# Waitress-shaped robot that carries food to restaurant tables

**Who needs it, and why**
- A rental firm places these robots in restaurants for weeks at a time. New staff use them roughly, guests lean on them, and they travel often.
- It should look like a waitress, carry two trays from kitchen to table, and return by itself.

**Trays and load**
- 5 kg on each of two trays.
- Clear flat floor of at least 320 × 280 mm per tray; dishes 100 mm high fit on the lower one.
- Both trays lie between 650 and 1,100 mm above the floor.
- A guest pressing down with 100 N on the upper tray's front edge must not tip it, with both trays full.

**Getting about**
- Follows the magnetic tape already laid: 30 to 50 mm wide, curves of 500 mm radius. Table markers are 125 kHz cards in the floor.
- At least 0.7 m/s; turns on the spot within a 1.0 m circle.
- From rest and fully loaded, crosses floor edges 3 mm high.
- Notices legs and table edges ahead, and stops before touching them.
- Halts within 0.6 m of the stop button being pressed.

**Size and mass**
- At most 650 mm wide and 900 mm long; 1.3 to 1.7 m tall.
- At most 50 kg empty.

**Duty and care**
- Eight hours on one charge, indoors on level floors, IP20.
- With a flat battery, one person can push it away with no more than 30 N.
- Batteries and electronics are changed without taking the body off.

**Making it**
- 300 a year.
- The maker is a small builder of service robots. It cannot laminate fibre shells by hand.

The designer's answer:

## What the tray load does to the robot

The design mass is 40 kg empty. An estimate piece by piece comes nearer 45 kg, so I use 40 kg for tipping and 45 kg for climbing, the worse figure in each case.

A waitress holds her trays out in front. The tray centres lie 349 mm ahead of the column and the front rims 532 mm. Two cases govern:

- **Tipping:** 100 N on the front rim, 50 kg in all (490 N).
- **Bending:** 98 N of food at 349 mm, 100 N at the front rim, and about 15 N m from frame and arms. That is 102 N m on the column. For a hand at a front corner I let one arm take all of its force: 17 + 8 + 53 = 78 N m.

## Keeping the tail on the floor

I estimate the loaded centre of mass at 69 mm ahead of the column. The front wheels touch down at 205 mm, so the weight holds with 490 × 0.136 = 67 N m. The sprung drive wheels push up with 234 N, 73 mm behind that line, and take back 17 N m.

| Layout | Holding moment left | Hand on the rim | Result |
|---|---|---|---|
| Omni wheels in front, drive axle 132 mm ahead of the column, lead-acid batteries in the tail | 50 N m | 33 N m | chosen |
| Drive axle under the column | 67 − 234 × 0.205 = 19 N m | 33 N m | tips; turning circle grows to 1.13 m |
| 80 mm swivel castors in front | 38 N m | 37 N m | no margin |
| 3 kg lithium pack | 19 N m | 33 N m | tips |

Swivel castors lose because they need about 63 mm of swing inside the hem, which moves their contact back to about 161 mm. Omni wheels need no swing, only room for a fork 50 mm wide. The two 5.7 kg batteries earn their place as ballast, sunk in a well at the rear.

## Driving, turning and crossing edges

Two driven wheels steer by their difference in speed. From their axle the tray corner reaches 443 mm, so the turning circle is 886 mm.

- **Speed:** a 3,000 rpm motor through 20:1 turns a 106 mm wheel at 150 rpm, 0.83 m/s.
- **Thrust:** rolling at 0.03 × 490 N takes 15 N, and 0.3 m/s² another 15 N. The rated 1.47 N m per wheel gives 2 × 1.47 / 0.053 = 55 N; the peak 2.9 N m gives 109 N. Gearhead and coupling are rated 5 N m.
- **Bearings:** two 6201s carry each 12 mm axle, so the wheel's load stays off the gearhead.

Six wheels on a rigid frame would leave the driven pair hanging over a hollow. Each drive therefore swings on a leading arm, 210 mm from pivot to axle. A 5.8 N/mm spring, squeezed 20 mm, gives 116 N. With the unit's own weight, that leaves about 117 N on each tyre.

At a 3 mm edge the 80 mm front wheels carry 166 N and need 166 × 15.2 / 37 = 68 N. Thrust at the floor lifts a quarter of itself (53 / 210) off the tyres and puts load back on the front wheels, so I expect about 80 N. That needs a friction of 80 / (234 − 20) = 0.37.

## Arms that really carry the trays

A bracket through the skirt would spoil the figure, so the load runs through the arms. A 25.4 × 2 mm steel tube goes from a socket on the column, over the shoulder, down to the elbow and into the hand.

- **Tube:** 78 N m / 798 mm³ = 98 MPa, against a yield of 235 MPa. With the hand in the middle it gives about 6 mm at the tray's front; the same tube in aluminium would give three times that.
- **Shoulder:** a 10 mm fitted bolt passes through socket and tube. 78 N m over 23.4 mm puts 3.3 kN on each 10 × 2 mm hole wall, 167 MPa. A hand over the middle of the sensor bar gives each arm 49 N m, and 105 MPa there. No friction is relied on.
- **Column:** 40 × 40 × 2 mm steel, 30 MPa at the arm sockets' holes.
- **Trays:** a folded pan lies on risers that stand on the tubes in the hands. A 12 × 20 mm bar over each hand runs forward to the sensor bar and keeps the pan's floor from bending. Two side plates hang the lower tray.

## Skin and pieces at 300 a year

Body-sized injection moulds are too much tooling for 300 sets. Vacuum-formed halves need one simple tool each. Raised tools make the inside the true face, where plates, discs and brackets seat. Each half needs draft beside its seam, and the seams are bonded, filled and painted, except the head's, which is screwed.

| Pieces | Material | Process | What it asks of the shape |
|---|---|---|---|
| Skirt, torso, head, arm shells, hatches, trays | ABS, 3 mm | vacuum forming, routing | draft, no undercuts |
| Hand shells | ABS | injection moulding | even 2.5 mm wall |
| Visor | acrylic | vacuum forming | follows the head |
| Base plate, decks, pan, side plates, sensor bar | aluminium 5052-H32 | laser, some folded | constant thickness |
| Bearing blocks, forks | aluminium 6061-T6 | sawn bar, milled | bores finished in line |
| Hubs, motor bells | aluminium 6061-T6 | turned | round, with spigots |
| Column with foot, flanges, cap, sockets | steel S235 | sawn, laser, turned, welded | coated after welding |
| Arm tubes | steel S235 | mandrel bending | one bend radius, 51 mm |
| Axles | steel C45 | turned, ground | seats ground in one holding |
| Tyres | natural rubber | moulded on the hub | siped shoulders |

Motors, gearheads, omni wheels, castors, batteries, screen, sensors and switches are bought.

## Finding the tape, seeing guests, staying powered

The 178 mm tape sensor sits behind the front hem, 112 mm ahead of the axle. On a 500 mm curve the tape wanders 112² / 1,000 = 13 mm, well inside its width. The card reader hangs under the base plate. Two ultrasonic heads look out at 385 mm for legs and four at 943 mm for people and chair backs. A table top at about 750 mm lies between these two rows, and only the spread of their beams could catch it. To see it 0.43 m ahead of the tray, the upper heads would have to look 22° down, more than their kind usually does, so the lower tray's frame has four heads of its own in its front lip, at 735 mm. For them the same edge lies 15 mm above the axis at 0.48 m, or 2°. Their cable leaves the skirt through a bush under the tray.

Two 12 V, 20 Ah blocks hold 480 Wh; eight hours at 46 W take 368 Wh.

The loom climbs beside the column. Tray cables run down the right arm beside its tube, and motor leads hang in a loop that follows the suspension. The stop button takes the motors off their drivers and lays each across a braking resistor. A freewheel switch opens that circuit for pushing.

## Building it and getting back in

1. Build the drive units on the bench. Press each pinion on before the encoder covers the motor shaft's tail, so the press bears on the shaft and not the bearings.
2. Bolt column, battery well, drives and wheels to the base plate, then batteries and decks.
3. Lower the skirt over the column; add torso and neck.
4. Plug in the arms, push their bolts in through the back hatch and nut them through the screen's opening.
5. Fit screen, tray frame, trays and head.

Three screwed hatches at the back reach batteries, boards and shoulder bolts. The batteries lift out one after the other through the lowest. The screen comes out forwards. So does the eye board: glue on the visor would leave only the back of the head to unscrew, so peelable tape holds it, and the 130 × 50 mm board passes the 174 × 104 mm opening in the visor's seat.

## Verdict against the brief

| Target | Verdict |
|---|---|
| 5 kg per tray | met: 167 MPa at the shoulder bolt's holes, the worst place, against a yield of 235 MPa, with the guest's hand at a front corner |
| 320 × 280 mm clear floor | met: 356 × 327 mm between screw heads |
| 100 mm dishes below | met: about 125 mm under the hands |
| Tray heights | met: 755 mm lower floor, 976 mm upper rim |
| 100 N on the rim | met: tips at about 150 N, or 170 N at the heavier mass |
| Tape and cards | fitted; tracking and the return to the kitchen to be tested |
| 0.7 m/s | met: 0.83 m/s |
| 1.0 m circle | met: 886 mm |
| 3 mm edge | to be tested: thrust suffices, grip on greasy tiles may not; if the tyres slip, their springs must press harder, and the sums for tipping and for the empty robot's front wheels be done again |
| Obstacles | to be tested, table edges above all; normal braking at 0.8 m/s² takes 0.43 m, and the way covered while the heads are read, still to be worked out, comes on top |
| Stop within 0.6 m | to be tested: 0.45 m estimated |
| 650 × 900 mm, 1.3 to 1.7 m | met: 575 × 805 × 1,501 mm |
| 50 kg | met: 40 kg design mass, about 45 kg by the estimate piece by piece |
| Eight hours | to be tested: uses 77% of the nominal charge; the blocks are rated over 20 hours, so they give less in eight, and less again with age: when to change them has to be worked out |
| IP20, indoors | designed for it; to be tested |
| 30 N push | to be tested: 15 N expected |
| Access with the body on | met for batteries, driver boards, main board, screen and eye board; tape sensor and card reader come out from below; whether a hand reaches the nuts of the skirt's two ultrasonic heads isn't shown, and if not, they must be fixed from outside; the speakers, which hold no electronics, still need the back of the head unscrewed |
| 300 a year | processes chosen for it |
| Rough use, leaning guests, frequent travel | leaning: missed, see the weak spots below; the rest not shown: knocks and van vibration to be tested; how to lift it, hold it on a ramp and strap it down must be settled before release |

These weak spots remain:

- The trays are no handrail; a hard lean tips the robot. Empty, with its fixed wheels and castors about 150 mm to each side, it tips under 392 × 0.15 / 1.2 = 49 N sideways at the shoulder, 1.2 m up. Guests will lean all the same, so this need is missed: the wheels must stand further out, in front for the tray and at the sides for the shoulder; how far has to be worked out for both within 650 mm of width, and the hem grows with them.
- Edges of 5 mm need a ramp.
- There is no friction brake. On a 1:12 ramp it would creep at about 0.1 m/s, so it parks on the level, the only floor the brief gives it.
- Empty, the front wheels carry little, only about 1 N at 40 kg, so the controller holds every start to 0.3 m/s². Even that takes about 6 N off them, so they may rise about 1 mm until it runs steadily; to be tested.
- The suspension's stop screws hang only 17 mm above the floor. They clear a 3 mm edge; how steep a van's ramp may be has to be worked out.

I haven't yet drawn the wider wheel stance into the model that follows. I won't release it without that, and size, turning circle, mass and hours on a charge have to be worked out again with it.

design.py (build123d, millimetres) builds the pieces and their assembly, and ends with product, the parts list, where each made piece names the folder of its shop programs. Part 1 of 4:

FILE: design.py
"""Waitress-shaped food carrier: two trays, two driven wheels, guided by magnetic floor tape. The front is -y, its left hand +x."""

import functools
import math

from build123d import *


X, Y, Z = Vector(1, 0, 0), Vector(0, 1, 0), Vector(0, 0, 1)
FRONT, REAR = -1, 1
LOW = (Align.CENTER, Align.CENTER, Align.MIN)
HIGH = (Align.CENTER, Align.CENTER, Align.MAX)
CLEAR = {3: 3.4, 4: 4.5, 5: 5.5, 6: 6.6, 8: 9, 10: 10.5}  # clearance holes
CLINCH_HOLE, TAP_DRILL = {4: 5.4, 6: 8.7}, {3: 2.5, 4: 3.3, 5: 4.2, 6: 5, 8: 6.8, 10: 8.5}
STANDOFF_HOLE, STANDOFF_L, BOARD_T, BOARD_HOLE, BOARD_R = 4.2, 10, 1.6, 3.2, 3
LEAD_IN, SMALL_EDGE, BUSH_HOLE = 0.5, 0.3, 14

# ---------------------------------------------------------------- shells
WALL, GLUE, SEAM, TOP_COAT = 3, 0.05, 0.08, 0.12  # each half stops a SEAM short of its joint, for the adhesive
DRAFT, DRAFT_DEPTH = 3, 60  # beside the seam; the halves are formed over raised tools, so that what is fitted inside meets a true face
HEM_Z, WAIST_Z, SHOULDER_X, ARM_GAP, ELBOW_SEAM_Z = 35, 915, 154, 0.5, 950
CONE_Z, CONE_HALF, CONE_DEPTH, CONE_SLOPE, FULLNESS = 70, 286, 269, 0.165, 3.2
HEM_ROWS = [(-15, 45), (10, 22), (30, 3), (45, -4)]  # z, how far the hem is tucked in
CONE_ROWS = [70, 110, 180, 280, 400, 550, 700, 800, 865]
WAIST_ROWS = [(893, 147, 130), (915, 145, 128), (937, 147, 130)]  # z, half width, depth
BACK_IN, BACK_IN_Z = 30, 280  # the back is flatter than the front from there up
PANEL_Y, PANEL_Z, PANEL_LEAN = -122.6, 1153, 31  # middle of the sloping chest panel
FLANK_ROWS = [  # z, front, back, half width of the chest, depth of its crease, half width at the seam
    (975, 154, 104, 121, 62, 146),
    (1015, 167, 108, 127, 58, 146),
    (1042, 174, 110, 129, 56, 147),
]
SHOULDER_ROWS = [  # z, front (None: on the panel), back, crease; height and depth of the shoulder
    (1062, None, 111, 55, 1070, -4),
    (1076, None, 110, 55, 1078, 14),
    (1100, None, 109, 55, 1100, 27),
    (1145, None, 105, 55, 1140, 39),
    (1195, None, 95, 52, 1180, 42),
    (1222, None, 80, 46, 1208, 35),
    (1235, None, 66, 37, 1222, 25),
    (1242, 56, 48, 26, 1230, 16),
    (1244, 24, 22, 11, 1233, 7),
    (1245, 0, 0, 0, 1234, 0),
    (1246, -20, -20, -20, 1234, -20),
    (1247, -40, -40, -40, 1234, -40),
]
CHEST_HALF, CROWN_Z, SHOULDER_FALL = 130, 1245, 0.17
ARM_X, ARM_R = 188, 32.5
ARM_ROWS = [  # x, z of the inner edge; x, z of the outer edge; depth; how round the section is
    (158, 1070, 176, 1230, 42, 0),
    (160, 1069, 202, 1220, 42, 0.2),
    (162, 1066, 228, 1199, 42, 0.5),
    (162, 1060, 245, 1164, 41, 0.8),
    (161, 1050, 241, 1112, 39, 1),
    (158, 1028, 231, 1050, 36, 1),
    *((ARM_X - ARM_R, z, ARM_X + ARM_R, z, ARM_R, 1) for z in (995, 968, 941, 914)),
]
FOREARM_Z, ELBOW_R, TOE_IN = 905, 40, 8  # the forearms close in under the tray
FOREARM_STRAIGHT, WRIST, WRIST_R, CUFF = 75, 170, 25, 8  # from the upper arm's axis
HAND_ROWS = [(-8, 43, 42), (4, 44, 43), (28, 53, 45), (60, 67, 44), (100, 72, 39), (124, 72, 32), (140, 70, 22), (146, 68, 17)]  # along, width, height
FINGERS, FINGER_R, FINGER_ROOT = [(-24, 182), (-8, 192), (8, 188), (24, 174)], 7, 120  # across, tip
THUMB, THUMB_R = ((-14, -38), (-48, -92)), 9.5
HAND_WALL, HAND_BOLTS, HAND_RIBS, HAND_HOLE, HAND_CABLE_SLOT = 2.5, (45, 100), (32, 80), 17, (10, 26)

HEAD_Z, HEAD_W, HEAD_H, CHIN, CHIN_HOLE = 1397, 240, 208, -96, 82
EAR_R, EAR_X, EAR_Z, EAR_BLEND = 28, 119, 5, 5
VISOR, VISOR_Z, VISOR_GAP = (190, 120, 48), 8, 0.3  # width, height, corner radius
SEAT_T, SEAT_LAP, SEAT_LEDGE, SEAT_Y = 2, 10, 8, -47  # ledge behind the visor
SOUND_D, SOUND_ROWS = 4, [(22, (-40, 0, 40)), (40, (-56, -28, 0, 28, 56)), (58, (-60, -40, -20, 0, 20, 40, 60))]  # in the back of each ear: angles off its axis and round it
NECK_D, NECK_FOOT_D, NECK_BORE, NECK_FLOOR, NECK_PILOT_D, NECK_PILOT_H = 88, 82, 72, 8, 20, 3
NECK_SCREWS, NECK_CABLE, NECK_CABLE_D, NECK_HOLE = [(30, 0), (-30, 0), (0, -30)], (0, 29), 12, 84.6
COLLAR_D, COLLAR_BORE, COLLAR_H, COLLAR_SPIGOT, COLLAR_SCREWS = 112, 30, 13, 18, [(23, 0), (-23, 0)]
HEAD_SCREW_ANGLES, HEAD_SCREW_DROP, PILOT_39, PILOT_29 = (50, 130), 9, 3.1, 2.2
HEAD_TAB, CROWN_SCREW_Y, CHIN_SCREW_R, CHIN_SCREW_ANGLES = (90, 14), 32, 53, (30, 150)  # the back of the head unscrews
HEAD_BRACKET_T, EYE_PLATE_Y, EAR_PLATE_X, SPEAKER_HOLE, SPEAKER_PITCH = 2, -45, 94, 34, 32
EYE_BOARD, EYE_HOLES, EYE_PITCH = (130, 50), (120, 40), 76

# Service openings in the back, each under a screwed cover: width, height, corner radius, z
SKIRT_HATCH, BATTERY_HATCH, TORSO_HATCH = (204, 164, 40, 540), (290, 224, 40, 234), (160, 140, 40, 1087)
HATCH_LAP, HATCH_R, INSERT_D = 14, 28, 5.6  # the covers lap over the skin rather than lie in a recess
BEZEL, BEZEL_T, SCREEN_VIEW = (230, 155, 5), 2, (154, 86)
GRILLE_SLOT, GRILLE_SLOTS, GRILLE_PITCH, GRILLE_DOWN = (16, 2), 3, 4.5, 62  # under the screen
GRILLE_NOTCH, GRILLE_VENT = (22, 18, 6), (16, 6)  # in the chest and the frame behind it
SCREEN_BODY, SCREEN_FLANGE, SCREEN_HOLES, SCREEN_INSERT_D = (165, 100, 8), (184, 110, 6), (175, 98), 4
FOAM_T, FOAM_SQUEEZED, GASKET_W = 3, 2, 4
SCREEN_FRAME, BLOCK_T, SCREEN_WINDOW, SCREEN_WINDOW_Z = (208, 138, 6), 8, (187, 99, 6), PANEL_Z - 1  # the screen comes out forward
SONAR_D, SONAR_HOLE, SKIRT_SONAR_X, SKIRT_SONAR_Z = 18, 18.3, 117, 385
STOP_AT, STOP_HOLE, STOP_TRAVEL = (42, 1192), 22.3, 4  # x, z on the back
POWER_AT, POWER_HOLE, CHARGE_AT, CHARGE_HOLE = (-42, 1192), 19.3, (0, 404), 16.5
FREEWHEEL_AT, FREEWHEEL_TURN = (60, CHARGE_AT[1]), 90  # in a hole like the stop switch's
STRIP_W, STRIP_T, STRIP_Z = 20, 2, (150, 830)  # z from, to
TORSO_STRIP_L, FLANK_STRIP_Z, CROWN_STRIP_X = 60, 960, 76
WAIST_T, WAIST_WINDOW, TORSO_SCREW_X, TORSO_PILOT_L = 10, (248, 92, 24), 70, 16
ARM_DISC_T, ARM_DISC_Y, DISC_PLAY = 12, 60, 0.15
SHOULDER_DISC_T, SHOULDER_DISC_AT, SHOULDER_DISC_R = 6, (195, 1040), (30.7, 31.2, 32.6, 32.5, 31.2)  # x, z; radii from the outer seam to the inner
SCARF_ROWS = [  # the loose end, from the knot down over the right shoulder: its edges and folds
    [(-50, -6, 1268), (-52, -14, 1271), (-52, -22, 1266), (-50, -29, 1266), (-48, -33, 1257)],
    [(-78, 4, 1262), (-78, -12, 1272), (-76, -26, 1260), (-74, -42, 1265), (-72, -54, 1250)],
    [(-115, 4, 1256), (-112, -16, 1270), (-106, -36, 1253), (-101, -56, 1259), (-96, -72, 1243)],
    [(-152, 0, 1243), (-146, -24, 1254), (-136, -46, 1244), (-128, -66, 1250), (-118, -84, 1231)],
    [(-188, -16, 1228), (-175, -42, 1233), (-160, -48, 1219), (-150, -72, 1220), (-141, -76, 1203)],
    [(-214, -38, 1190), (-198, -60, 1190), (-181, -48, 1184), (-165, -68, 1180), (-149, -58, 1171)],
    [(-218, -42, 1150), (-203, -60, 1148), (-188, -46, 1146), (-172, -62, 1143), (-158, -48, 1140)],
    [(-203, -44, 1122), (-195, -53, 1121), (-186, -46, 1120), (-178, -53, 1120), (-170, -44, 1121)],
    [(-189, -45, 1110), (-186, -47, 1110), (-183, -46, 1110), (-180, -47, 1110), (-177, -44, 1110)],
]
SCARF_TURNS, SCARF_KNOT = [(1255, 9, 0), (1266, 8, 9)], ((-54, -21, 1263), 16)  # z, thickness, tilt

# ---------------------------------------------------------------- trays
TRAY, TRAY_T, TRAY_H, TRAY_RIM, TRAY_SLOPE, TRAY_Y = (476, 366, 62), 3, 17, 9, 32, -349
UPPER_Z, LOWER_Z = 959, 752  # undersides
UPPER_SCREWS = [(s * 182, y) for s in (1, -1) for y in (-218, -452)]
LOWER_SCREWS = [(s * 190, y) for s in (1, -1) for y in (-230, -378)]
GRAIN_FIELD, GRAIN_PITCH, GRAIN_DEPTH = (340, 290), 8, 0.4  # non-slip ribbing of the upper tray
SHEET_T, FRAME_T, SIDE_T = 1.5, 2, 2
FRAME_HALF, FRAME_LIP, FRAME_Y, FRAME_Z = 194, 168, (-480, -200), FOREARM_Z + WRIST_R
FRAME_WINDOW, LOWER_WINDOW = (240, 210, 20), (320, 190, 20)
LOWER_FRAME_HALF, LOWER_FRAME_Y, LOWER_FRAME_RIB = 205, (-478, -208), 30
TABLE_SONAR_Z, TABLE_LEAD_AT = 735, (-60, 730)  # heads at table height, in the lower frame's lip; x, z where their cable leaves the skirt
BAR_Y, BAR_LIPS, BAR_SONARS, BAR_SCREW_Y = -485, (22, 15), (-174, -58, 58, 174), -471
BAR_EAR, BAR_EAR_R = 17, 30  # its face sweeps up and out at both ends
BEAM, BEAM_ENDS, BEAM_TAP = (12, 20), (11, 7), 12  # width, height; beyond its rear and front screws
SIDE_X, SIDE_LEAN, SIDE_Y, SIDE_TONGUE_Y, SIDE_IN, SIDE_EDGE = 245, 8.5, (-392, -203), -466, 174, 10
DRIVER_HOLE = 9  # in the side plates' top flanges, over the lower tray's screws
EXIT_BOX, EXIT_Y, EXIT_UP, EXIT_SCREWS, EXIT_CABLE, EXIT_RECESS = (86, 78, 24), -292, 150, [(-22, 0), (22, 0)], (0, -12), 2

# ---------------------------------------------------------------- chassis
# Plate and decks are aluminium, so that a quarter of the robot's mass can be batteries, low in the tail, against the overhanging trays
# With 5 kg on each tray, the rear castors stay down under 170 N on a tray's front rim, 2.1 m/s2 of braking or a tilt of 12 degrees
BASE, BASE_T, BASE_Z, PLATE_T = (520, 486, 170), 6, 120, 5
BASE_TOP = BASE_Z + BASE_T
BASE_WINDOWS = [((0, -148), (180, 80, 16))] + [((s * x, y), (46, 80, 16)) for s in (1, -1) for x, y in ((216, -100), (228, 40))]
CABLE_HOLE, MOTOR_LEAD_X, SENSOR_LEAD_Y = 26, 68, -76
CABLE_WAYS = [(MOTOR_LEAD_X, 0), (-MOTOR_LEAD_X, 0), (0, SENSOR_LEAD_Y)]
PILLARS, PILLAR_L, PILLAR_AF, PILLAR_STUD, PILLAR_TAP, PILLAR_RELIEF = [(s * 155, v * 105) for s in (1, -1) for v in (1, -1)], 150, 13, 14, 16, (6.2, 2)
DECK, DECK_T, DECK_SLOT, DECK_WINDOWS = (350, 250, 20), 2, 46, [((s * 88, -75), (96, 60, 14)) for s in (1, -1)]
MID_Z, TOP_Z = BASE_TOP + PILLAR_L, BASE_TOP + 2 * PILLAR_L + DECK_T
DRIVER_BOARD, DRIVER_HOLES, DRIVERS = (128, 48), (120, 40), [(70, 88), (-70, 88)]  # behind the battery hatch
MAIN_BOARD, MAIN_HOLES, MAIN_AT = (110, 84), (102, 76), (88, 72)
DRIVER_PLUGS = {"supply": (-45, -17), "motor": (-6, -17), "signal": (-42, 18), "encoder": (-19, 18), "freewheel": (18, 17)}
SUPPLY_PITCH = 5  # JST NV on the drivers, which the plugs of motor and freewheel switch don't fit
MAIN_PLUGS = {"right driver": (-35, -36), "left driver": (-11, -36), "tape": (8, -36), "reader": (22, -36), "skirt": (36, -36), "supply": (-48, 14), "charge": (-48, 0), "coil": (-48, -14),
              "stop": (-40, 36), "power": (-30, 36), "screen": (-17, 36), "eyes": (-3, 36), "tray": (11, 36), "exit": (25, 36), "freewheel": (37, 36)}
RAIL_AT, RAIL_L, RAIL_HOLES = (-90, 72), 110, (-42, 42)
CHARGE_FUSE_X, FUSE_X, BREAKER_X, RELAY_X, RETURN_X = -133, -114, -95, -70, -46
# The front wheels are omni wheels: they need no room to swivel, so they can be large and still stand right behind the hem
# Loaded and from rest, the robot climbs a 3 mm edge with 80 N of its drives' 109 N, and stalls at about 5 mm
OMNIS, OMNI_D, OMNI_W, OMNI_BORE, OMNI_SLEEVE_D = [(s * 145, -205) for s in (1, -1)], 80, 36, 8, 12
ROLLERS, ROLLER_D, ROLLER_L, ROLLER_ROWS = 5, 16, 26, 17  # in each of two rows
FORK_BAR, FORK_UNDER, FORK_TAP = (50, 25), 12, 18  # the front forks and the pivot blocks are sawn from one bar
FRONT_FORK_GAP, FRONT_FORK_OVER, FRONT_FORK_SCREWS = OMNI_W + 0.1, OMNI_D / 2 + 5, [(15, 0), (-15, 0)]
CASTERS = [(s * 160, 178) for s in (1, -1)]  # as far back as they can swivel between the batteries and the hem
CASTER_H, CASTER_D, CASTER_W, TRAIL = 100, 75, 24, 22
CASTER_POST_D, CASTER_STEM = 28, 40
BATTERY, BATTERY_Y, BATTERY_Z, BATTERY_PLAY = (181, 77, 167), 161, 38, 1.5
TERMINALS, TERMINAL_D, TERMINAL_H, TERMINAL_TAP, LUG_T, LUG_L = [(s * 78, 26) for s in (1, -1)], 12, 2, 9, 0.8, 22
WELL_END_WALL, WELL_WINDOW, WELL_SCREW_X, WELL_SCREW_Y = 60, (110, 46, 12), 113, 54
STRAP_W, STRAP_END, PAD_L, PAD_X, PAD_T, PAD_SQUEEZED = 40, 11, 30, 70, 5, 4
LINK_FUSE, LINK_FUSE_X, BATTERY_SOCKET, BATTERY_SOCKET_X, CASE_PITCH, CASE_EAR = (36, 18, 26), 30, (24, 20, 12), -36, 29, 3  # both are screwed on the strap
PLUG_NOSE, PLUG_BODY = (14, 7, 8), (16, 9, 12)  # XT60
TAPE_SENSOR, TAPE_Y, TAPE_Z, TAPE_SCREW_X, TAPE_FOOT = (178, 17, 50), -233, 22, 60, [(s * 45, -218) for s in (1, -1)]  # its lower edge shows under the hem
TAPE_FOOT_L, TAPE_NOTCH = 26, (26, 26, 6)  # round the front skirt bracket's screw
READER, READER_Y, READER_Z, READER_HOLES, READER_EAR, SPACER_D, SPACER_WALL = (90, 64, 22), 32, 35, (108, 24), 3, 10, 2
READER_SCREWS = [(s * READER_HOLES[0] / 2, READER_Y + v * READER_HOLES[1] / 2) for s in (1, -1) for v in (1, -1)]
ANGLE_W, ANGLE_H, ANGLE_FOOT, ANGLE_SCREW, ANGLE_SLIDE = 30, 44, 62, 48, 5  # skirt brackets; each slides out to the wall in its slot
ANGLE_RAYS = [((0, 0), (0, FRONT), 0.1)] + [((0, y), (s, 0), hollow) for y, hollow in ((-30, 0.1), (115, 0.65)) for s in (1, -1)]  # from, toward, how hollow the wall is behind it
COLUMN, COLUMN_WALL, COLUMN_R, FOOT, FOOT_T, FOOT_HOLES, FOOT_VENT, CAP_Z = 40, 2, 3, 96, 8, 72, 30, 1227
FLANGE, FLANGE_HOLES, FLANGE_WINDOW, FLANGE_WINDOW_Y = (62, 166, 10), (40, 140), (38, 30, 6), 46
SOCKET_D, SOCKET_BORE, SOCKET_L, SOCKET_FLOOR, SOCKET_PILOT, SOCKET_Z = 34, 25.6, 75, 8, 20, 1140
SOCKET_FLAT, SOCKET_FLAT_L = 15.5, 26
# A fitted bolt through socket and tube keeps each arm level: 49 N m, from full trays and a guest's hand, press 105 MPa on the tube's holes
ARM_BOLT_X, ARM_BOLT_D, ARM_BOLT_PLAY, ARM_BOLT_L, ARM_BOLT_THREAD, ARM_WASHER_T = 56, 10, 0.03, 35, 13, 2  # shoulder screw ISO 7379, f9 in H7
TUBE_FLOOR_GAP = 1  # the tube stops short of the socket's floor, so that the fitted bolt alone sets its depth
TUBE_D, TUBE_WALL, TUBE_BEND, TUBE_START, TUBE_END, PIN_HOLE = 25.4, 2, 51, COLUMN / 2 + SOCKET_FLOOR + TUBE_FLOOR_GAP, WRIST + 112, 6.2
RISER_D, RISER_FOOT = 16, 9.5  # the foot of its blank, above the tube's axis
PLUG_D, PLUG_HOLES = 21, [TUBE_END - WRIST - y for y in HAND_BOLTS]

# ---------------------------------------------------------------- drive unit, along its axle
WHEEL_D, WHEEL_W, TRACK, TYRE_T, TYRE_EDGE = 106, 32, 420, 10, 5
SIPES, SIPE = 24, (2, 2.5, 13)  # on each shoulder, for wet tiles: depth, width, length
AXLE_Y, AXLE_Z, WHEEL_X = -132, WHEEL_D / 2, (TRACK - WHEEL_W) / 2  # close behind the front wheels, so that the springs' push does little to tip it
BEARING, RING_D = (12, 32, 10), (18.4, 19)  # 6201-2RS: bore, outside, width
BLOCK, BLOCK_X, BEARING_SPAN, END_FLOAT, BEARING_MOUTH = (30, 50), 155, 26, 0.2, 27
BLOCK_END, BEARING_DEPTH = BLOCK_X + BLOCK[0], BEARING_SPAN + END_FLOAT
SWING, BLOCK_NOSE, BLOCK_TAIL, BLOCK_SLOT, BLOCK_SLOT_AT = 210, 26, 14, (120, 30, 12), 129  # a leading arm, long so that the thrust lifts little off the tyre; SWING is from axle to pivot
TIE_HOLES, BELL_D, BELL_L, BELL_SPIGOT, BELL_PLAY, BELL_KEY_HOLE, MOTOR_PLATE_T = (32, 32), 56, 31, 4.5, 0.03, 6, 8
GEARHEAD, GEARHEAD_L, GEARHEAD_PCD, GEARHEAD_PILOT, SHAFT_OFFSET, SHAFT_D, SHAFT_L = 80, 32, 94, 34, 15, 10, 20  # 4GN frame, ordered with a short shaft
GEARHEAD_X = BLOCK_X - BELL_L - MOTOR_PLATE_T
MOTOR_D, MOTOR_L, MOTOR_FLANGE, ENCODER_D, ENCODER_L, RATIO = 60, 66, 6, 40, 13, 20
PINION_D, PINION_L, PINION_SEAT, PINION_AT, PINION_PRESS = 7, 16, 5, 8, 0.01  # pressed home to a shoulder of the motor's shaft
COUPLING_D, COUPLING_L, COUPLING_X, GRUB_IN, FLAT, AXLE_FLAT_L = 25, 30, 123, 6, 0.5, 13
HUB_BOSS_D, HUB_NECK_D, HUB_L, HUB_RIM, HUB_HOLES, HUB_HOLE_D, HUB_PCD = 18, 26, 25, 6, 5, 16, 50
AXLE_X, AXLE_COLLAR_D, AXLE_TAP, KEY, KEY_X, KEY_DEPTH = (139, BLOCK_END + HUB_L - 0.5), 16, 14, (18, 4), 198, 2.5  # key DIN 6885 A 4x4x18
PIN_D, PIN_L, BUSH_D, BUSH_BORE, BUSH_PRESS, BUSH_L = 12, FORK_BAR[0], 16, 12.1, 0.05, 31  # the press closes the bore to 12.07
PIVOT_Y, PIVOT_OVER, PIVOT_GAP = AXLE_Y + SWING, 28, BUSH_L + 0.1
PIVOT_SCREWS, PIVOT_DOWELS, DOWEL_D, DOWEL_L = [(11, 0), (-11, 0)], [(20, 7), (-20, -7)], 5, 14
DOWEL_BORE = 5.1  # H7 in the base plate: the dowels are tight in their block, and slip in here
ROD_X, ROD_ARM, ROD_D, ROD_HEAD_D, ROD_HOLE, ROD_TAP, STOP_WASHER_D = BLOCK_X + BLOCK[0] / 2, 160, 10, 19, 15, 16, 18  # ROD_ARM is from the pivot
DROOP_GAP, BUMP_GAP = 6, 5  # at the rod: the tyre drops 7.5 and rises 6
SPRING_WIRE, SPRING_D, SPRING_COILS, SPRING_FREE = 2.5, 25, 6, 62  # 5.8 N/mm; with the unit's weight, 117 N on each tyre
SPRING_L = BASE_Z - AXLE_Z - BLOCK[1] / 2
ROD_HEAD_L, ROD_L = SPRING_L - BUMP_GAP, SPRING_L + BLOCK[1] + DROOP_GAP


# ================================================================ helpers
def corners(size, at=(0, 0)):
    return [(at[0] + s * size[0] / 2, at[1] + v * size[1] / 2) for s in (1, -1) for v in (1, -1)]


def grown(outline, by):
    return outline[0] + 2 * by, outline[1] + 2 * by, outline[2] + by


def facing(at, way):
    """A place whose z axis points that way."""
    return Location(Plane(at, z_dir=way))


def turned(profile):
    """The half section through points (r, z)."""
    with BuildSketch(Plane.XZ) as section:
        with BuildLine():
            Polyline(*profile, close=True)
        make_face()
    return section.sketch


def blind_hole(d, depth):
    """What a drill takes out under a face, with its point."""
    with BuildPart() as hole:
        revolve(turned([(0, 0), (d / 2, 0), (d / 2, -depth), (0, -depth - 0.3 * d)]), Axis.Z)
    return hole.part


def tapped_hole(d, depth):
    """What tap and drill take out under a face; the drill goes a little deeper."""
    with BuildPart() as hole:
        Cylinder(d / 2, depth, align=HIGH)
        add(blind_hole(TAP_DRILL[d], depth + 4))
    return hole.part


def bent(points, thickness, plane=Plane.XZ, radius=None):
    """The section of a folded sheet that lies to the left of a line through the points."""
    path, radius = [Vector(p) for p in points], radius or thickness
    lefts = [Z.cross((b - a).normalized()) for a, b in zip(path, path[1:])]
    other = [p + (m + n) * (thickness / (1 + m.dot(n))) for p, m, n in zip(path, lefts[:1] + lefts, lefts + lefts[-1:])]
    outside = [m.cross(n).Z > 0 for m, n in zip(lefts, lefts[1:])]
    with BuildSketch(plane) as section:
        with BuildLine():
            FilletPolyline(*path, radius=[radius + thickness * o for o in outside])
            FilletPolyline(*other, radius=[radius + thickness * (not o) for o in outside])
            Line(path[0], other[0])
            Line(path[-1], other[-1])
        make_face()
    return section.sketch


def smooth(points, steps):
    """Points on the cubic spline that a control polygon guides."""
    out = []
    for k in range((len(points) - 3) * steps + 1):
        i = min(k // steps, len(points) - 4)
        t = k / steps - i
        shares = ((1 - t) ** 3, 3 * t**3 - 6 * t * t + 4, -3 * t**3 + 3 * t * t + 3 * t + 1, t**3)
        out.append(tuple(sum(s * p[c] for s, p in zip(shares, points[i:i + 4])) / 6 for c in range(3)))
    return out


def tangent(line, k):
    a, b = line[max(k, 1)] - line[max(k, 1) - 1], line[min(k + 1, len(line) - 1)] - line[min(k + 1, len(line) - 1) - 1]
    return a * (b.length / a.length) + b * (a.length / b.length)


def surface(net, depth, steps):
    """Rows of points that lie at a depth under the surface which a control net guides."""
    columns = [[Vector(p) for p in smooth(column, steps)] for column in zip(*(smooth(row, steps) for row in net))]
    return [[p + tangent(columns[j], i).cross(tangent(row, j)).normalized() * depth for j, p in enumerate(row)] for i, row in enumerate(zip(*columns))]


def layer(net, near, far, ends, steps=3):
    """The wall between two depths under a surface, lofted; its first and last sections are square to ends."""
    sections, rows = [], list(zip(surface(net, near, steps), surface(net, far, steps)))
    for i, pair in enumerate(rows):
        if (square := {0: ends[0], len(rows) - 1: ends[1]}.get(i)) is not None:
            pair = [[p - square * (p - pair[0][0]).dot(square) for p in row] for row in pair]
        outer, inner = (Edge.make_spline(row, parameters=list(range(len(row)))) for row in pair)
        sections.append(Wire([outer, Edge.make_line(pair[0][-1], pair[1][-1]), inner, Edge.make_line(pair[1][0], pair[0][0])]))
    return Solid.make_loft(sections)


def half_space(side, x, z):
    """All in front of the seam, or behind it, between two x and two z."""
    return Solid.make_box(x[1] - x[0], 400, z[1] - z[0], Plane((x[0], min(side, 0) * 400 + side * SEAM, z[0])))


def window(side, outline, z):
    """A rounded rectangle about height z, run out through the front or the rear."""
    with BuildPart() as prism:
        with BuildSketch(Plane.XZ), Locations((0, z)):
            RectangleRounded(*outline)
        extrude(amount=400, dir=Y * side)
    return prism.part


def on_skin(skin, start, way):
    """The place where a ray first meets a wall, with z out of the wall."""
    point, normal = min(skin.find_intersection_points(Axis(start, way)), key=lambda hit: (hit[0] - Vector(start) - Vector(way)).length + 1e4 * ((hit[0] - Vector(start)).dot(Vector(way)) < 0))
    return Location(Plane(point, x_dir=Z.cross(normal), z_dir=normal))


# ================================================================ the skin
def across(half, side):
    """A row from seam to seam, out of its half (x, depth, z)."""
    row = [(-x, side * d, z) for x, d, z in half[:0:-1]] + [(x, side * d, z) for x, d, z in half]
    return row[::-side]


def oval(z, half, depth, side):
    """A rounded square that leans in from the seam by the draft."""
    depth -= (side == REAR) * BACK_IN * min(max(z - BACK_IN_Z, 0) / (WAIST_ROWS[0][0] - BACK_IN_Z), 1)
    turns = [math.radians(a) for a in (0, 12, 22, 31, 39, 47, 55, 63, 71, 80, 90)]
    reach = [(math.sin(t) ** FULLNESS + math.cos(t) ** FULLNESS) ** (-1 / FULLNESS) for t in turns]
    points = [(half * r * math.sin(t), depth * r * math.cos(t)) for r, t in zip(reach, turns)] + [(half, -20), (half, -40)]
    return across([(x - math.tan(math.radians(DRAFT)) * min(d, DRAFT_DEPTH) * x / half, d, z) for x, d in points], side)


def cone(z, side, tuck=0):
    narrower = tuck + CONE_SLOPE * max(z - CONE_Z, 0)
    return oval(z, CONE_HALF - narrower, CONE_DEPTH - narrower, side)


def chest(front, back, half, crease, side):
    """From the middle to the crease: a flat front with square flanks, or a round back."""
    if side == FRONT:
        rise = front - crease
        return [(x, front) for x in (0, half - 85, half - 45, half - 25, half - 13, half)] + [(half + 2, crease + 0.75 * rise), (half + 4, crease + 0.2 * rise)]
    return [(x * half, crease + (back - crease) * d) for x, d in ((0, 1), (0.25, 1), (0.45, 0.97), (0.62, 0.9), (0.76, 0.78), (0.87, 0.6), (0.95, 0.4), (1, 0.18))]


def shoulder(out, z):
    return z - out * SHOULDER_FALL * (z > 1200)


def skirt_net(side):
    above = (2 * WAIST_ROWS[2][0] - WAIST_Z, *WAIST_ROWS[2][1:])
    return [cone(z, side, tuck) for z, tuck in HEM_ROWS] + [cone(z, side) for z in CONE_ROWS] + [oval(*row, side) for row in (*WAIST_ROWS, above)]


def torso_net(side):
    net = [cone(CONE_ROWS[-1], side)] + [oval(*row, side) for row in WAIST_ROWS]
    for z, front, back, half, crease, wide in FLANK_ROWS:
        flank = [(half + 7, crease - 6), (wide - 1.5, crease / 2), (wide, 0), (wide + 0.6, -20), (wide + 1.2, -40)]
        net.append(across([(x, d, z) for x, d in chest(front, back, half, crease, side) + flank], side))
    for z, front, back, crease, high, deep in SHOULDER_ROWS:
        if front is None:
            front = -PANEL_Y - (z - PANEL_Z) * math.tan(math.radians(PANEL_LEAN))
        fall = max(z - high, 0) * (z > 1230)
        middle = [(x, d, z - 0.6 * fall * max(x - 117, 0) / 20) for x, d in chest(front, back, CHEST_HALF, crease, side)]
        stub = [(SHOULDER_X + out, deep, shoulder(out, high)) for out in (-8, 0, 10, 34)]
        net.append(across(middle + [(CHEST_HALF + 7, (crease + deep) / 2, (z + 3 * high) / 4)] + stub, side))
    return net


def arm_net(side):
    root = [(1068, -34), (1068, -18)] + [row[4:] for row in SHOULDER_ROWS]
    low, high, deepest = root[2][0], root[-3][0], max(d for _, d in root)
    turns = [math.radians(20 * k) for k in range(-2, 12)]
    swell = 3 / (2 + math.cos(turns[3]))  # a spline runs inside its control polygon
    net = [[(SHOULDER_X + out, side * d, shoulder(out, z)) for z, d in root] for out in (-36, -18, -4)]
    for xi, zi, xo, zo, depth, round_ in ARM_ROWS:
        shape = [((1 - round_) * (z - low) / (high - low) + round_ * (1 - swell * math.cos(t)) / 2, (1 - round_) * d / deepest + round_ * swell * math.sin(t)) for (z, d), t in zip(root, turns)]
        net.append([(xi + (xo - xi) * f, side * depth * d, zi + (zo - zi) * f) for f, d in shape])
    return [row[::side] for row in net]


@functools.cache
def skirt_skin(side, near=0, far=WALL):
    return layer(skirt_net(side), near, far, (Z, Z), steps=2)


@functools.cache
def torso_skin(side, near=0, far=WALL):
    return layer(torso_net(side), near, far, (Z, Y))


@functools.cache
def arm_skin(side):
    return layer(arm_net(side), 0, WALL, (X, Z))


@functools.cache
def forearm_body(depth):
    """Elbow and forearm as one solid, about the point where their axes cross; it runs on past both rims."""
    r, wrist_r = ARM_R - depth, WRIST_R - depth
    with BuildPart() as body:
        with BuildSketch(Plane.XY.offset(ELBOW_R)) as top:
            Circle(r, mode=Mode.ADD)
        extrude(amount=ELBOW_SEAM_Z - FOREARM_Z - ELBOW_R + 20)
        revolve(top.sketch, Axis((0, -ELBOW_R, ELBOW_R), X), -90)
        with BuildSketch(Plane.XY):
            with BuildLine():
                Polyline((wrist_r, -WRIST + CUFF), (wrist_r, -WRIST - 20), (0, -WRIST - 20), (0, -ELBOW_R), (r, -ELBOW_R), (r, -FOREARM_STRAIGHT))
                Spline((r, -FOREARM_STRAIGHT), (wrist_r, -WRIST + CUFF), tangents=((0, -1), (0, -1)))
            make_face()
        revolve(axis=Axis.Y)
    return body.part


@functools.cache
def head_body(depth, ears=True):
    with BuildPart() as body:
        with Locations(Plane.YZ):
            Sphere(HEAD_W / 2 - depth)
        scale(by=(1, 1, (HEAD_H / 2 - depth) / (HEAD_W / 2 - depth)))
        if ears:
            for s in (1, -1):
                with Locations(facing((s * EAR_X, 0, EAR_Z), X * s)):
                    Sphere(EAR_R - depth)
            fillet([e for e in body.edges() if abs(e.bounding_box().center().X) > EAR_X - 15 and e.bounding_box().size.X < 12], EAR_BLEND + depth)
    return body.part


@functools.cache
def head_skin(near=0, far=WALL, ears=True):
    return head_body(near, ears) - head_body(far, ears)


def on_back(skin, at):
    return on_skin(skin(REAR), (at[0], 400, at[1]), -Y)


@functools.cache
def skirt_sonars():
    return [on_skin(skirt_skin(FRONT), (s * SKIRT_SONAR_X, -400, SKIRT_SONAR_Z), Y) for s in (1, -1)]


@functools.cache
def table_lead():
    """Where the cable to the lower tray's heads leaves the skirt, under the tray."""
    return on_skin(skirt_skin(FRONT), (TABLE_LEAD_AT[0], -400, TABLE_LEAD_AT[1]), Y)


@functools.cache
def hatch_screws(skin, hatch):
    return [on_back(skin, at) for at in corners(hatch, (0, hatch[3]))]


@functools.cache
def torso_screws():
    """Through the torso's rim, into the edge of the upper waist plate."""
    return [on_skin(torso_skin(side), (s * TORSO_SCREW_X, 400 * side, WAIST_Z + WAIST_T / 2), -Y * side) for side in (FRONT, REAR) for s in (1, -1)]


@functools.cache
def angle_places():
    """Where each skirt bracket's corner stands on the base plate, x toward the wall."""
    places = []
    for start, way, hollow in ANGLE_RAYS:
        wall = on_skin(skirt_skin(REAR if start[1] + way[1] > 0 else FRONT), (*start, BASE_TOP + ANGLE_H / 2), way)
        out = -wall.z_axis.direction
        places.append(Location(Plane(wall.position, x_dir=(out.X, out.Y, 0), z_dir=Z)) * Pos(CONE_SLOPE * ANGLE_H / 2 - hollow, 0, -ANGLE_H / 2))
    return places


PANEL = Location((0, PANEL_Y, PANEL_Z), (90 - PANEL_LEAN, 0, 0))
GRILLE_Z = round((PANEL * Pos(0, -GRILLE_DOWN)).position.Z)
NECK_Z = CAP_Z + PLATE_T
NECK_L, NECK_STEP = HEAD_Z + CHIN - NECK_Z, CROWN_Z + 1 - NECK_Z


# ================================================================ skirt and torso
def make_skirt_front():
    with BuildPart() as shell:
        add(skirt_skin(FRONT))
        add(half_space(FRONT, (-400, 400), (HEM_Z, WAIST_Z - SEAM)), mode=Mode.INTERSECT)
        with Locations(table_lead()):
            Cylinder(BUSH_HOLE / 2, 20, mode=Mode.SUBTRACT)
        with Locations(*skirt_sonars()):
            Cylinder(SONAR_HOLE / 2, 20, mode=Mode.SUBTRACT)
    return shell.part


def make_skirt_rear():
    with BuildPart() as shell:
        add(skirt_skin(REAR))
        add(half_space(REAR, (-400, 400), (HEM_Z, WAIST_Z - SEAM)), mode=Mode.INTERSECT)
        for hatch in (SKIRT_HATCH, BATTERY_HATCH):
            add(window(REAR, hatch[:3], hatch[3]), mode=Mode.SUBTRACT)
            with Locations(*hatch_screws(skirt_skin, hatch)):
                Cylinder(INSERT_D / 2, 20, mode=Mode.SUBTRACT)
        for at, d in ((CHARGE_AT, CHARGE_HOLE), (FREEWHEEL_AT, STOP_HOLE)):
            with Locations(on_back(skirt_skin, at)):
                Cylinder(d / 2, 20, mode=Mode.SUBTRACT)
    return shell.part


def torso_half(side):
    with BuildPart() as shell:
        add(torso_skin(side))
        add(half_space(side, (-SHOULDER_X, SHOULDER_X), (WAIST_Z + SEAM, HEAD_Z)), mode=Mode.INTERSECT)
        with Locations((0, 0, CROWN_Z)):
            Cylinder(NECK_HOLE / 2, 40, mode=Mode.SUBTRACT)
        with Locations(*torso_screws()):
            Cylinder(CLEAR[3] / 2, 20, mode=Mode.SUBTRACT)
    return shell.part


def make_torso_front():
    with BuildPart() as shell:
        add(torso_half(FRONT))
        add(window(FRONT, SCREEN_WINDOW, SCREEN_WINDOW_Z), mode=Mode.SUBTRACT)
        add(window(FRONT, GRILLE_NOTCH, GRILLE_Z), mode=Mode.SUBTRACT)
    return shell.part


def make_torso_rear():
    with BuildPart() as shell:
        add(torso_half(REAR))
        add(window(REAR, TORSO_HATCH[:3], TORSO_HATCH[3]), mode=Mode.SUBTRACT)
        for at, d in ((STOP_AT, STOP_HOLE), (POWER_AT, POWER_HOLE)):
            with Locations(on_back(torso_skin, at)):
                Cylinder(d / 2, 20, mode=Mode.SUBTRACT)
        with Locations(*hatch_screws(torso_skin, TORSO_HATCH)):
            Cylinder(INSERT_D / 2, 20, mode=Mode.SUBTRACT)
    return shell.part


def hatch_outline(hatch):
    return *grown(hatch, HATCH_LAP)[:2], HATCH_R


def hatch_place(skin, hatch):
    return on_back(skin, (0, hatch[3]))


@functools.cache
def hatch_skin(skin, hatch):
    return hatch_place(skin, hatch).inverse() * skin(REAR, -WALL - TOP_COAT, -TOP_COAT)


def hatch_holes(skin, hatch):
    return [hatch_place(skin, hatch).inverse() * place * Pos(0, 0, WALL + TOP_COAT) for place in hatch_screws(skin, hatch)]


def make_hatch(skin, hatch):
    """About the middle of its opening, z outward."""
    with BuildPart() as lid:
        with BuildSketch():
            RectangleRounded(*hatch_outline(hatch))
        extrude(amount=40, both=True)
        add(hatch_skin(skin, hatch), mode=Mode.INTERSECT)
        with Locations(*hatch_holes(skin, hatch)):
            Cylinder(CLEAR[4] / 2, 20, mode=Mode.SUBTRACT)
    return lid.part


def make_strip(length=STRIP_Z[1] - STRIP_Z[0]):
    """Bonded behind a seam of the skirt or the torso."""
    with BuildPart() as strip:
        with BuildSketch():
            RectangleRounded(STRIP_W, length, 3)
        extrude(amount=STRIP_T)
    return strip.part


def strip_place(skin, ends, way):
    """Against the inside of a seam, where rays from two (x, z) meet it."""
    a, b = (on_skin(skin(FRONT), (x, -STRIP_W / 2, z), way).position for x, z in ends)
    inward, middle = (b - a).cross(Y).normalized(), (a + b) / 2
    inward *= -math.copysign(1, inward.dot(way))
    return Location(Plane(Vector(middle.X, 0, middle.Z) + inward * GLUE, x_dir=Y, z_dir=inward))


def torso_strip_places():
    ends = (-TORSO_STRIP_L / 2, TORSO_STRIP_L / 2)
    flanks = [strip_place(torso_skin, [(0, FLANK_STRIP_Z + z) for z in ends], X * s) for s in (1, -1)]
    return flanks + [strip_place(torso_skin, [(s * CROWN_STRIP_X + x, SOCKET_Z) for x in ends], Z) for s in (1, -1)]


def waist_outline():
    """Points round the inside of the waist."""
    halves = [[p for p in surface(torso_net(side), WALL + 0.3, 1)[1] if p.Y * side > 5] for side in (FRONT, REAR)]
    seam = WAIST_ROWS[1][1] - WALL + 0.2
    return [(p.X, p.Y) for p in (-X * seam, *halves[0], X * seam, *halves[1])]


def waist_pilots():
    return [Pos(0, 0, -WAIST_Z) * place for place in torso_screws()]


def make_waist_plate(pilots=True):
    """Four screws hold two of them on the column: one is bonded flush in the skirt's rim, and the torso slips over the other."""
    points = waist_outline()
    with BuildPart() as plate:
        with BuildSketch():
            with BuildLine():
                for k in range(0, len(points), 2):
                    ThreePointArc(points[k], points[k + 1], points[(k + 2) % len(points)])
            make_face()
            RectangleRounded(*WAIST_WINDOW, mode=Mode.SUBTRACT)
            with Locations(*corners(FLANGE_HOLES)):
                Circle(CLEAR[5] / 2, mode=Mode.SUBTRACT)
        extrude(amount=WAIST_T)
        if pilots:
            with Locations(*waist_pilots()):
                add(blind_hole(PILOT_29, TORSO_PILOT_L), mode=Mode.SUBTRACT)
    return plate.part


def make_skirt_bracket():
    with BuildPart() as bracket:
        extrude(bent([(-ANGLE_FOOT, 0), (0, 0), (-ANGLE_H * CONE_SLOPE, ANGLE_H)], DECK_T), ANGLE_W / 2, both=True)
        with Locations((-ANGLE_SCREW, 0, 0)):
            Cylinder(CLINCH_HOLE[6] / 2, 10, mode=Mode.SUBTRACT)
    return bracket.part


def make_bezel():
    with BuildPart() as bezel:
        with BuildSketch():
            RectangleRounded(*BEZEL)
            RectangleRounded(*SCREEN_VIEW, 1, mode=Mode.SUBTRACT)
            with Locations((0, -GRILLE_DOWN)), GridLocations(1, GRILLE_PITCH, 1, GRILLE_SLOTS):
                SlotOverall(*GRILLE_SLOT, mode=Mode.SUBTRACT)
        extrude(amount=BEZEL_T)
    return bezel.part


def make_screen_gasket():
    with BuildPart() as gasket:
        with BuildSketch():
            RectangleRounded(*SCREEN_BODY)
            RectangleRounded(*grown(SCREEN_BODY, -GASKET_W), mode=Mode.SUBTRACT)
        extrude(amount=FOAM_T)
    return gasket.part


def make_screen_frame():
    with BuildPart() as frame:
        with BuildSketch():
            RectangleRounded(*SCREEN_FRAME)
            RectangleRounded(*grown(SCREEN_BODY, 0.5), mode=Mode.SUBTRACT)
            with Locations(*corners(SCREEN_HOLES)):
                Circle(SCREEN_INSERT_D / 2, mode=Mode.SUBTRACT)
            with Locations((0, -GRILLE_DOWN)):
                SlotOverall(*GRILLE_VENT, mode=Mode.SUBTRACT)
        extrude(amount=BLOCK_T)
    return frame.part


# ================================================================ arms
def make_upper_arm(side):
    """A half of the left upper arm; turned round, it is the other half of the right one."""
    with BuildPart() as shell:
        add(arm_skin(side))
        add(half_space(side, (SHOULDER_X + ARM_GAP, 400), (ELBOW_SEAM_Z + ARM_GAP, HEAD_Z)), mode=Mode.INTERSECT)
    return shell.part


@functools.cache
def forearm_skin():
    return forearm_body(0) - forearm_body(WALL)


def make_forearm(s):
    """The half toward +x or -x, for either arm."""
    with BuildPart() as shell:
        add(forearm_skin())
        with Locations((s * (ARM_R + SEAM), -WRIST, ELBOW_SEAM_Z - FOREARM_Z)):
            Box(2 * ARM_R, 2 * WRIST, WRIST, align=(Align.CENTER, Align.MIN, Align.MAX), mode=Mode.INTERSECT)
    return shell.part


def tube_notch():
    """Lets a disc onto the arm's tube, and passes the tray's cables."""
    with BuildSketch() as notch:
        Circle(TUBE_D / 2 + DISC_PLAY)
        Rectangle(TUBE_D + 2 * DISC_PLAY, 2 * ARM_R, align=(Align.CENTER, Align.MAX))
    return notch.sketch


def make_arm_disc():
    """Centres a shell on its tube; the one at the elbow lies across the seam, and ties upper arm and forearm."""
    with BuildPart() as disc:
        with BuildSketch():
            Circle(ARM_R - WALL - DISC_PLAY)
            add(tube_notch(), mode=Mode.SUBTRACT)
        extrude(amount=ARM_DISC_T)
    return disc.part


def make_shoulder_disc():
    """The upper arm's second bearing on its tube, just under the armpit; about the tube, x outward."""
    radii = [*SHOULDER_DISC_R, *SHOULDER_DISC_R[-2::-1]]
    points = [X * (SHOULDER_DISC_AT[0] - ARM_X) + (X * r).rotate(Axis.Z, 45 * k) for k, r in enumerate(radii)]
    with BuildPart() as disc:
        with BuildSketch():
            with BuildLine():
                for k in range(0, len(points) - 1, 2):
                    ThreePointArc(*points[k:k + 3])
            make_face()
            add(tube_notch(), mode=Mode.SUBTRACT)
        extrude(amount=SHOULDER_DISC_T / 2, both=True)
    return disc.part


@functools.cache
def hand_body(depth):
    """The whole hand, about the wrist; its thumb is toward -x."""
    digits = [((x, -FINGER_ROOT), (x, FINGER_R - tip), FINGER_R) for x, tip in FINGERS] + [(*THUMB, THUMB_R)]
    with BuildPart() as body:
        for along, width, height in HAND_ROWS:
            with BuildSketch(Plane.XZ.offset(min(along, HAND_ROWS[-1][0] - depth))):
                Ellipse(height / 2 - depth, width / 2 - depth, rotation=90)
        loft()
        for root, tip, r in digits:
            root, tip = Vector(root), Vector(tip)
            with BuildSketch(Plane((root + tip) / 2, x_dir=tip - root, z_dir=(tip - root).cross(-Z))):
                SlotCenterToCenter((tip - root).length, 2 * (r - depth))
                split(bisect_by=Plane.XZ)
            revolve(axis=Axis(root, tip - root))
    return body.part


def hand_room():
    """The hollow of the hand, less the ribs that seat on the tube."""
    with BuildPart() as room:
        add(hand_body(HAND_WALL))
        with BuildSketch(Plane.YZ), Locations(*((-y, -1) for y in HAND_RIBS)):
            Trapezoid(2, WRIST_R, 90 + 0.6, align=(Align.CENTER, Align.MIN))
        extrude(amount=50, both=True, mode=Mode.SUBTRACT)
        with Locations(Plane.XZ):
            Cylinder(TUBE_D / 2 + 0.05, HAND_RIBS[1] + 5, align=LOW)
    return room.part


def hand_holes():
    """For the risers and the nuts, and for the tray's cables."""
    with BuildPart() as pins:
        with BuildSketch():
            with Locations(*((0, -y) for y in HAND_BOLTS)):
                Circle(HAND_HOLE / 2)
            with Locations((0, -4 - HAND_CABLE_SLOT[1] / 2)):
                SlotOverall(*HAND_CABLE_SLOT[::-1], rotation=90)
        extrude(amount=WRIST_R + 2)
    return pins.part


def make_hand_shell(s):
    """The palm of the left (1) or right (-1) hand; turned over, it is the back of the other."""
    with BuildPart() as shell:
        add(hand_body(0))
        split(bisect_by=Plane.XY)
        add([hand_room(), hand_holes()], mode=Mode.SUBTRACT)
        if s > 0:
            mirror(about=Plane.YZ, mode=Mode.REPLACE)
    return shell.part

def make_riser():
    """Saddles the arm's tube, which runs along y, and carries the upper frame; about the tube's axis."""
    with BuildPart() as riser:
        with Locations((0, 0, RISER_FOOT)):
            add(make_sleeve(RISER_D, CLEAR[6], WRIST_R - RISER_FOOT, SMALL_EDGE))
        with Locations(Plane.XZ):
            Cylinder(TUBE_D / 2, 2 * RISER_D, mode=Mode.SUBTRACT)
    return riser.part


def plug_holes():
    return [facing((0, PLUG_D / 2, z), Y) for z in PLUG_HOLES]


def make_tube_plug():
    """Keeps the hand's screws from crushing the tube."""
    with BuildPart() as plug:
        Cylinder(PLUG_D / 2, sum(PLUG_HOLES), align=LOW)
        chamfer(plug.edges().filter_by(GeomType.CIRCLE), LEAD_IN)
        with Locations(*plug_holes()):
            Cylinder(CLEAR[6] / 2, PLUG_D, align=HIGH, mode=Mode.SUBTRACT)
    return plug.part


def arm_bolt(s, y=0):
    """A place on the bolt through the left (1) or right (-1) shoulder, z toward the back."""
    return facing((s * ARM_BOLT_X, y, SOCKET_Z), Y)


def forearm_place(s):
    return Location((s * ARM_X, 0, FOREARM_Z), (0, 0, -s * TOE_IN))


def hand_bolts(s):
    return [(forearm_place(s) * Pos(0, -WRIST - y, 0)).position for y in HAND_BOLTS]


def make_arm_tube(s):
    """From its socket over the shoulder, down to the elbow and forward into the hand."""
    path = [(s * TUBE_START, 0, SOCKET_Z), (s * ARM_X, 0, SOCKET_Z), (s * ARM_X, 0, FOREARM_Z), (forearm_place(s) * Pos(0, -TUBE_END, 0)).position]
    with BuildPart() as tube:
        with BuildLine():
            FilletPolyline(*path, radius=TUBE_BEND)
        with BuildSketch(Plane(path[0], z_dir=X)):
            Circle(TUBE_D / 2)
            Circle(TUBE_D / 2 - TUBE_WALL, mode=Mode.SUBTRACT)
        sweep()
        with Locations(arm_bolt(s)):
            Cylinder(ARM_BOLT_D / 2, 2 * TUBE_D, mode=Mode.SUBTRACT)
        with Locations(*hand_bolts(s)):
            Cylinder(PIN_HOLE / 2, 40, mode=Mode.SUBTRACT)
    return tube.part


# ================================================================ head and neck
def head_half(side):
    with BuildPart() as shell:
        add(head_skin())
        add(half_space(side, (-HEAD_W, HEAD_W), (CHIN + SEAM, HEAD_H)), mode=Mode.INTERSECT)
        with Locations((0, 0, CHIN)):
            Cylinder(CHIN_HOLE / 2, 20, mode=Mode.SUBTRACT)
    return shell.part


def make_head_front():
    with BuildPart() as shell:
        add(head_half(FRONT))
        add(window(FRONT, VISOR, VISOR_Z), mode=Mode.SUBTRACT)
    return shell.part


def sound_holes():
    ways = [(s, (X * s).rotate(Axis.Z, s * off).rotate(Axis.X, turn)) for s in (1, -1) for off, turns in SOUND_ROWS for turn in turns]
    return [facing(Vector(s * EAR_X, 0, EAR_Z) + way * EAR_R, way) for s, way in ways]


@functools.cache
def scalp_screws():
    """Through the back of the head: one into the tab at the crown, two into the collar."""
    chin = [Vector(CHIN_SCREW_R, 0, -HEAD_H).rotate(Axis.Z, a) for a in CHIN_SCREW_ANGLES]
    return [on_skin(head_skin(), (0, CROWN_SCREW_Y, HEAD_H), -Z), *(on_skin(head_skin(), p, Z) for p in chin)]


def make_head_rear():
    with BuildPart() as shell:
        add(head_half(REAR))
        with Locations(*sound_holes()):
            Cylinder(SOUND_D / 2, 3 * WALL, mode=Mode.SUBTRACT)
        with Locations(*scalp_screws()):
            Cylinder(CLEAR[3] / 2, 3 * WALL, mode=Mode.SUBTRACT)
    return shell.part


HEAD_TAB_PLANE = Plane.YZ.offset(-BLOCK_T / 2)


def make_head_tab():
    """Bonded under the crown of the front half; it reaches under the rear one."""
    a, b, half = HEAD_W / 2 - WALL - 0.2, HEAD_H / 2 - WALL - 0.2, HEAD_TAB[0] / 2
    end = b * math.sqrt(1 - (half / a) ** 2)
    with BuildPart() as tab:
        with BuildSketch(HEAD_TAB_PLANE):
            with BuildLine():
                ThreePointArc((-half, end), (0, b), (half, end))
                Polyline((half, end), (half, end - HEAD_TAB[1]), (-half, end - HEAD_TAB[1]), (-half, end))
            make_face()
        extrude(amount=BLOCK_T)
        with Locations(scalp_screws()[0]):
            Cylinder(PILOT_29 / 2, 2 * HEAD_TAB[1], align=HIGH, mode=Mode.SUBTRACT)
    return tab.part


def make_visor():
    with BuildPart() as visor:
        add(head_skin(ears=False))
        add(window(FRONT, grown(VISOR, -VISOR_GAP), VISOR_Z), mode=Mode.INTERSECT)
    return visor.part


@functools.cache
def seat_skin():
    return head_skin(WALL + GLUE, WALL + GLUE + SEAT_T, False)


def make_visor_seat():
    with BuildPart() as seat:
        add(seat_skin())
        with Locations((0, SEAT_Y, VISOR_Z)):
            Box(HEAD_W, HEAD_W, VISOR[1] + 2 * SEAT_LAP, align=(Align.CENTER, Align.MAX, Align.CENTER), mode=Mode.INTERSECT)
        add(window(FRONT, grown(VISOR, -SEAT_LEDGE), VISOR_Z), mode=Mode.SUBTRACT)
    return seat.part


def head_screws(z):
    return [facing(Vector(NECK_D / 2, 0, z).rotate(Axis.Z, a), X.rotate(Axis.Z, a)) for a in HEAD_SCREW_ANGLES]


def neck_profile():
    """From the pilot up the outside, and down the bore."""
    r, foot, bore, pilot = NECK_D / 2, NECK_FOOT_D / 2, NECK_BORE / 2, NECK_PILOT_D / 2 - 0.15
    return [(pilot - LEAD_IN, -NECK_PILOT_H), (pilot, LEAD_IN - NECK_PILOT_H), (pilot, 0), (foot - 1, 0), (foot, 1), (foot, NECK_STEP), (r, NECK_STEP),
            (r, NECK_L), (bore + 1, NECK_L), (bore, NECK_L - 1), (bore, NECK_FLOOR)]


def make_neck():
    """Screwed on the column; its shoulder hides the hole in the torso."""
    with BuildPart() as neck:
        revolve(turned([(0, -NECK_PILOT_H), *neck_profile(), (0, NECK_FLOOR)]), Axis.Z)
        with Locations(*NECK_SCREWS):
            Cylinder(CLEAR[5] / 2, 3 * NECK_FLOOR, mode=Mode.SUBTRACT)
        with Locations(NECK_CABLE):
            Cylinder(NECK_CABLE_D / 2, 3 * NECK_FLOOR, mode=Mode.SUBTRACT)
        with Locations(*head_screws(NECK_L - HEAD_SCREW_DROP)):
            Cylinder(CLEAR[4] / 2, 24, mode=Mode.SUBTRACT)
    return neck.part


def collar_profile():
    """(r, z) up the spigot, and from the head's rim up the inside of the chin."""
    a, b, spigot = HEAD_W / 2 - WALL - 0.1, HEAD_H / 2 - WALL - 0.1, NECK_BORE / 2 - 0.1
    flank = [(r, -CHIN - b * math.sqrt(1 - (r / a) ** 2)) for r in (spigot + (COLLAR_D / 2 - spigot) * k / 4 for k in range(5))]
    return [(spigot - 1, -COLLAR_SPIGOT), (spigot, 1 - COLLAR_SPIGOT), *flank]


def chin_screws():
    return [Pos(0, 0, -CHIN) * place for place in scalp_screws()[1:]]


def make_head_collar():
    with BuildPart() as collar:
        revolve(turned([(COLLAR_BORE / 2, -COLLAR_SPIGOT), *collar_profile(), (COLLAR_D / 2, COLLAR_H), (COLLAR_BORE / 2, COLLAR_H)]), Axis.Z)
        with Locations(*((x, y, COLLAR_H) for x, y in COLLAR_SCREWS)):
            Cylinder(PILOT_39 / 2, 2 * COLLAR_H + 2 * COLLAR_SPIGOT + 2, mode=Mode.SUBTRACT)
        with Locations(*head_screws(-HEAD_SCREW_DROP)):
            Cylinder(PILOT_39 / 2, NECK_D - COLLAR_BORE + 4, mode=Mode.SUBTRACT)
        with Locations(*chin_screws()):
            Cylinder(PILOT_29 / 2, 2 * COLLAR_H, align=HIGH, mode=Mode.SUBTRACT)
    return collar.part


HEAD_BRACKET_Z = HEAD_Z + CHIN + COLLAR_H
EYE_UP, SPEAKER_UP = HEAD_Z + VISOR_Z - HEAD_BRACKET_Z, HEAD_Z + EAR_Z - HEAD_BRACKET_Z
EYE_PLATE = Location((0, EYE_PLATE_Y + HEAD_BRACKET_T, EYE_UP), (90, 0, 0))
SPEAKERS = [facing((s * EAR_PLATE_X, 0, SPEAKER_UP), X * s) for s in (1, -1)]
SPEAKER_SCREWS = [(s * SPEAKER_PITCH / 2, s * SPEAKER_PITCH / 2) for s in (1, -1)]


def make_head_bracket():
    """A foot on the collar, a plate for the eyes, and a wing for each speaker."""
    with BuildPart() as bracket:
        extrude(bent([(EYE_PLATE_Y, EYE_UP), (EYE_PLATE_Y, 0), (22, 0)], HEAD_BRACKET_T, Plane.YZ), 32, both=True)
        extrude(bent([(-EAR_PLATE_X, 24), (-EAR_PLATE_X, EYE_PLATE_Y), (EAR_PLATE_X, EYE_PLATE_Y), (EAR_PLATE_X, 24)], HEAD_BRACKET_T, Plane.XY.offset(EYE_UP)), 28, both=True)
        Cylinder(COLLAR_BORE / 2 - 3, 10, mode=Mode.SUBTRACT)
        with Locations(*COLLAR_SCREWS):
            Cylinder(CLEAR[4] / 2, 10, mode=Mode.SUBTRACT)
        with Locations(EYE_PLATE):
            Cylinder(BUSH_HOLE / 2, 10, mode=Mode.SUBTRACT)
            with Locations(*corners(EYE_HOLES)):
                Cylinder(STANDOFF_HOLE / 2, 10, mode=Mode.SUBTRACT)
        with Locations(*SPEAKERS):
            Cylinder(SPEAKER_HOLE / 2, 10, mode=Mode.SUBTRACT)
            with Locations(*SPEAKER_SCREWS):
                Cylinder(PILOT_29 / 2, 10, mode=Mode.SUBTRACT)
    return bracket.part


def make_scarf():
    """Silk, twice round the neck and knotted at the right."""
    mirrored = lambda row: [tuple(2 * a - b for a, b in zip(row[0], row[1])), *row, tuple(2 * a - b for a, b in zip(row[-1], row[-2]))]
    net = list(zip(*(mirrored(column) for column in zip(*(mirrored(row) for row in SCARF_ROWS)))))
    with BuildPart() as scarf:
        add(layer(net, -1, 1, (X, Z), steps=2))
        with Locations(SCARF_KNOT[0]):
            Sphere(SCARF_KNOT[1])
        for z, thick, tilt in SCARF_TURNS:
            with Locations(Location((0, 0, z), (0, -tilt, 100))):
                Torus(NECK_D / 2 + thick - 3, thick)
        with Locations((0, 0, CROWN_Z)):
            Cylinder(NECK_D / 2 - 1, 100, mode=Mode.SUBTRACT)
    return scarf.part


# ================================================================ trays and their frame
TRAY_FOOT = TRAY_RIM + (TRAY_H - TRAY_T) * math.tan(math.radians(TRAY_SLOPE))  # from the edge to the floor
TRAY_FLOOR = grown(TRAY, -TRAY_FOOT - 8)


def tray_edge():
    """The section of the wall and rim, outward from the flat floor."""
    return bent([(TRAY_FOOT + 8, TRAY_H), (TRAY_FOOT + 8 - TRAY_RIM, TRAY_H), (8, TRAY_T), (0, TRAY_T)], TRAY_T, Plane.XZ.shift_origin((TRAY_FLOOR[0] / 2, 0, 0)), 3)


def ribbing():
    """Shallow vee grooves that run slantwise over the floor."""
    reach = (GRAIN_FIELD[0] + GRAIN_FIELD[1]) / math.sqrt(8)
    with BuildPart() as grooves:
        with BuildSketch(Plane((0, 0, TRAY_T), x_dir=(1, 1, 0), z_dir=(1, -1, 0))), GridLocations(GRAIN_PITCH, 1, int(2 * reach / GRAIN_PITCH) - 1, 1):
            Polygon((0, -GRAIN_DEPTH), (GRAIN_PITCH * 0.4, GRAIN_DEPTH / 4), (-GRAIN_PITCH * 0.4, GRAIN_DEPTH / 4), align=None)
        extrude(amount=reach, both=True)
        Box(*GRAIN_FIELD, 4 * TRAY_T, mode=Mode.INTERSECT)
    return grooves.part
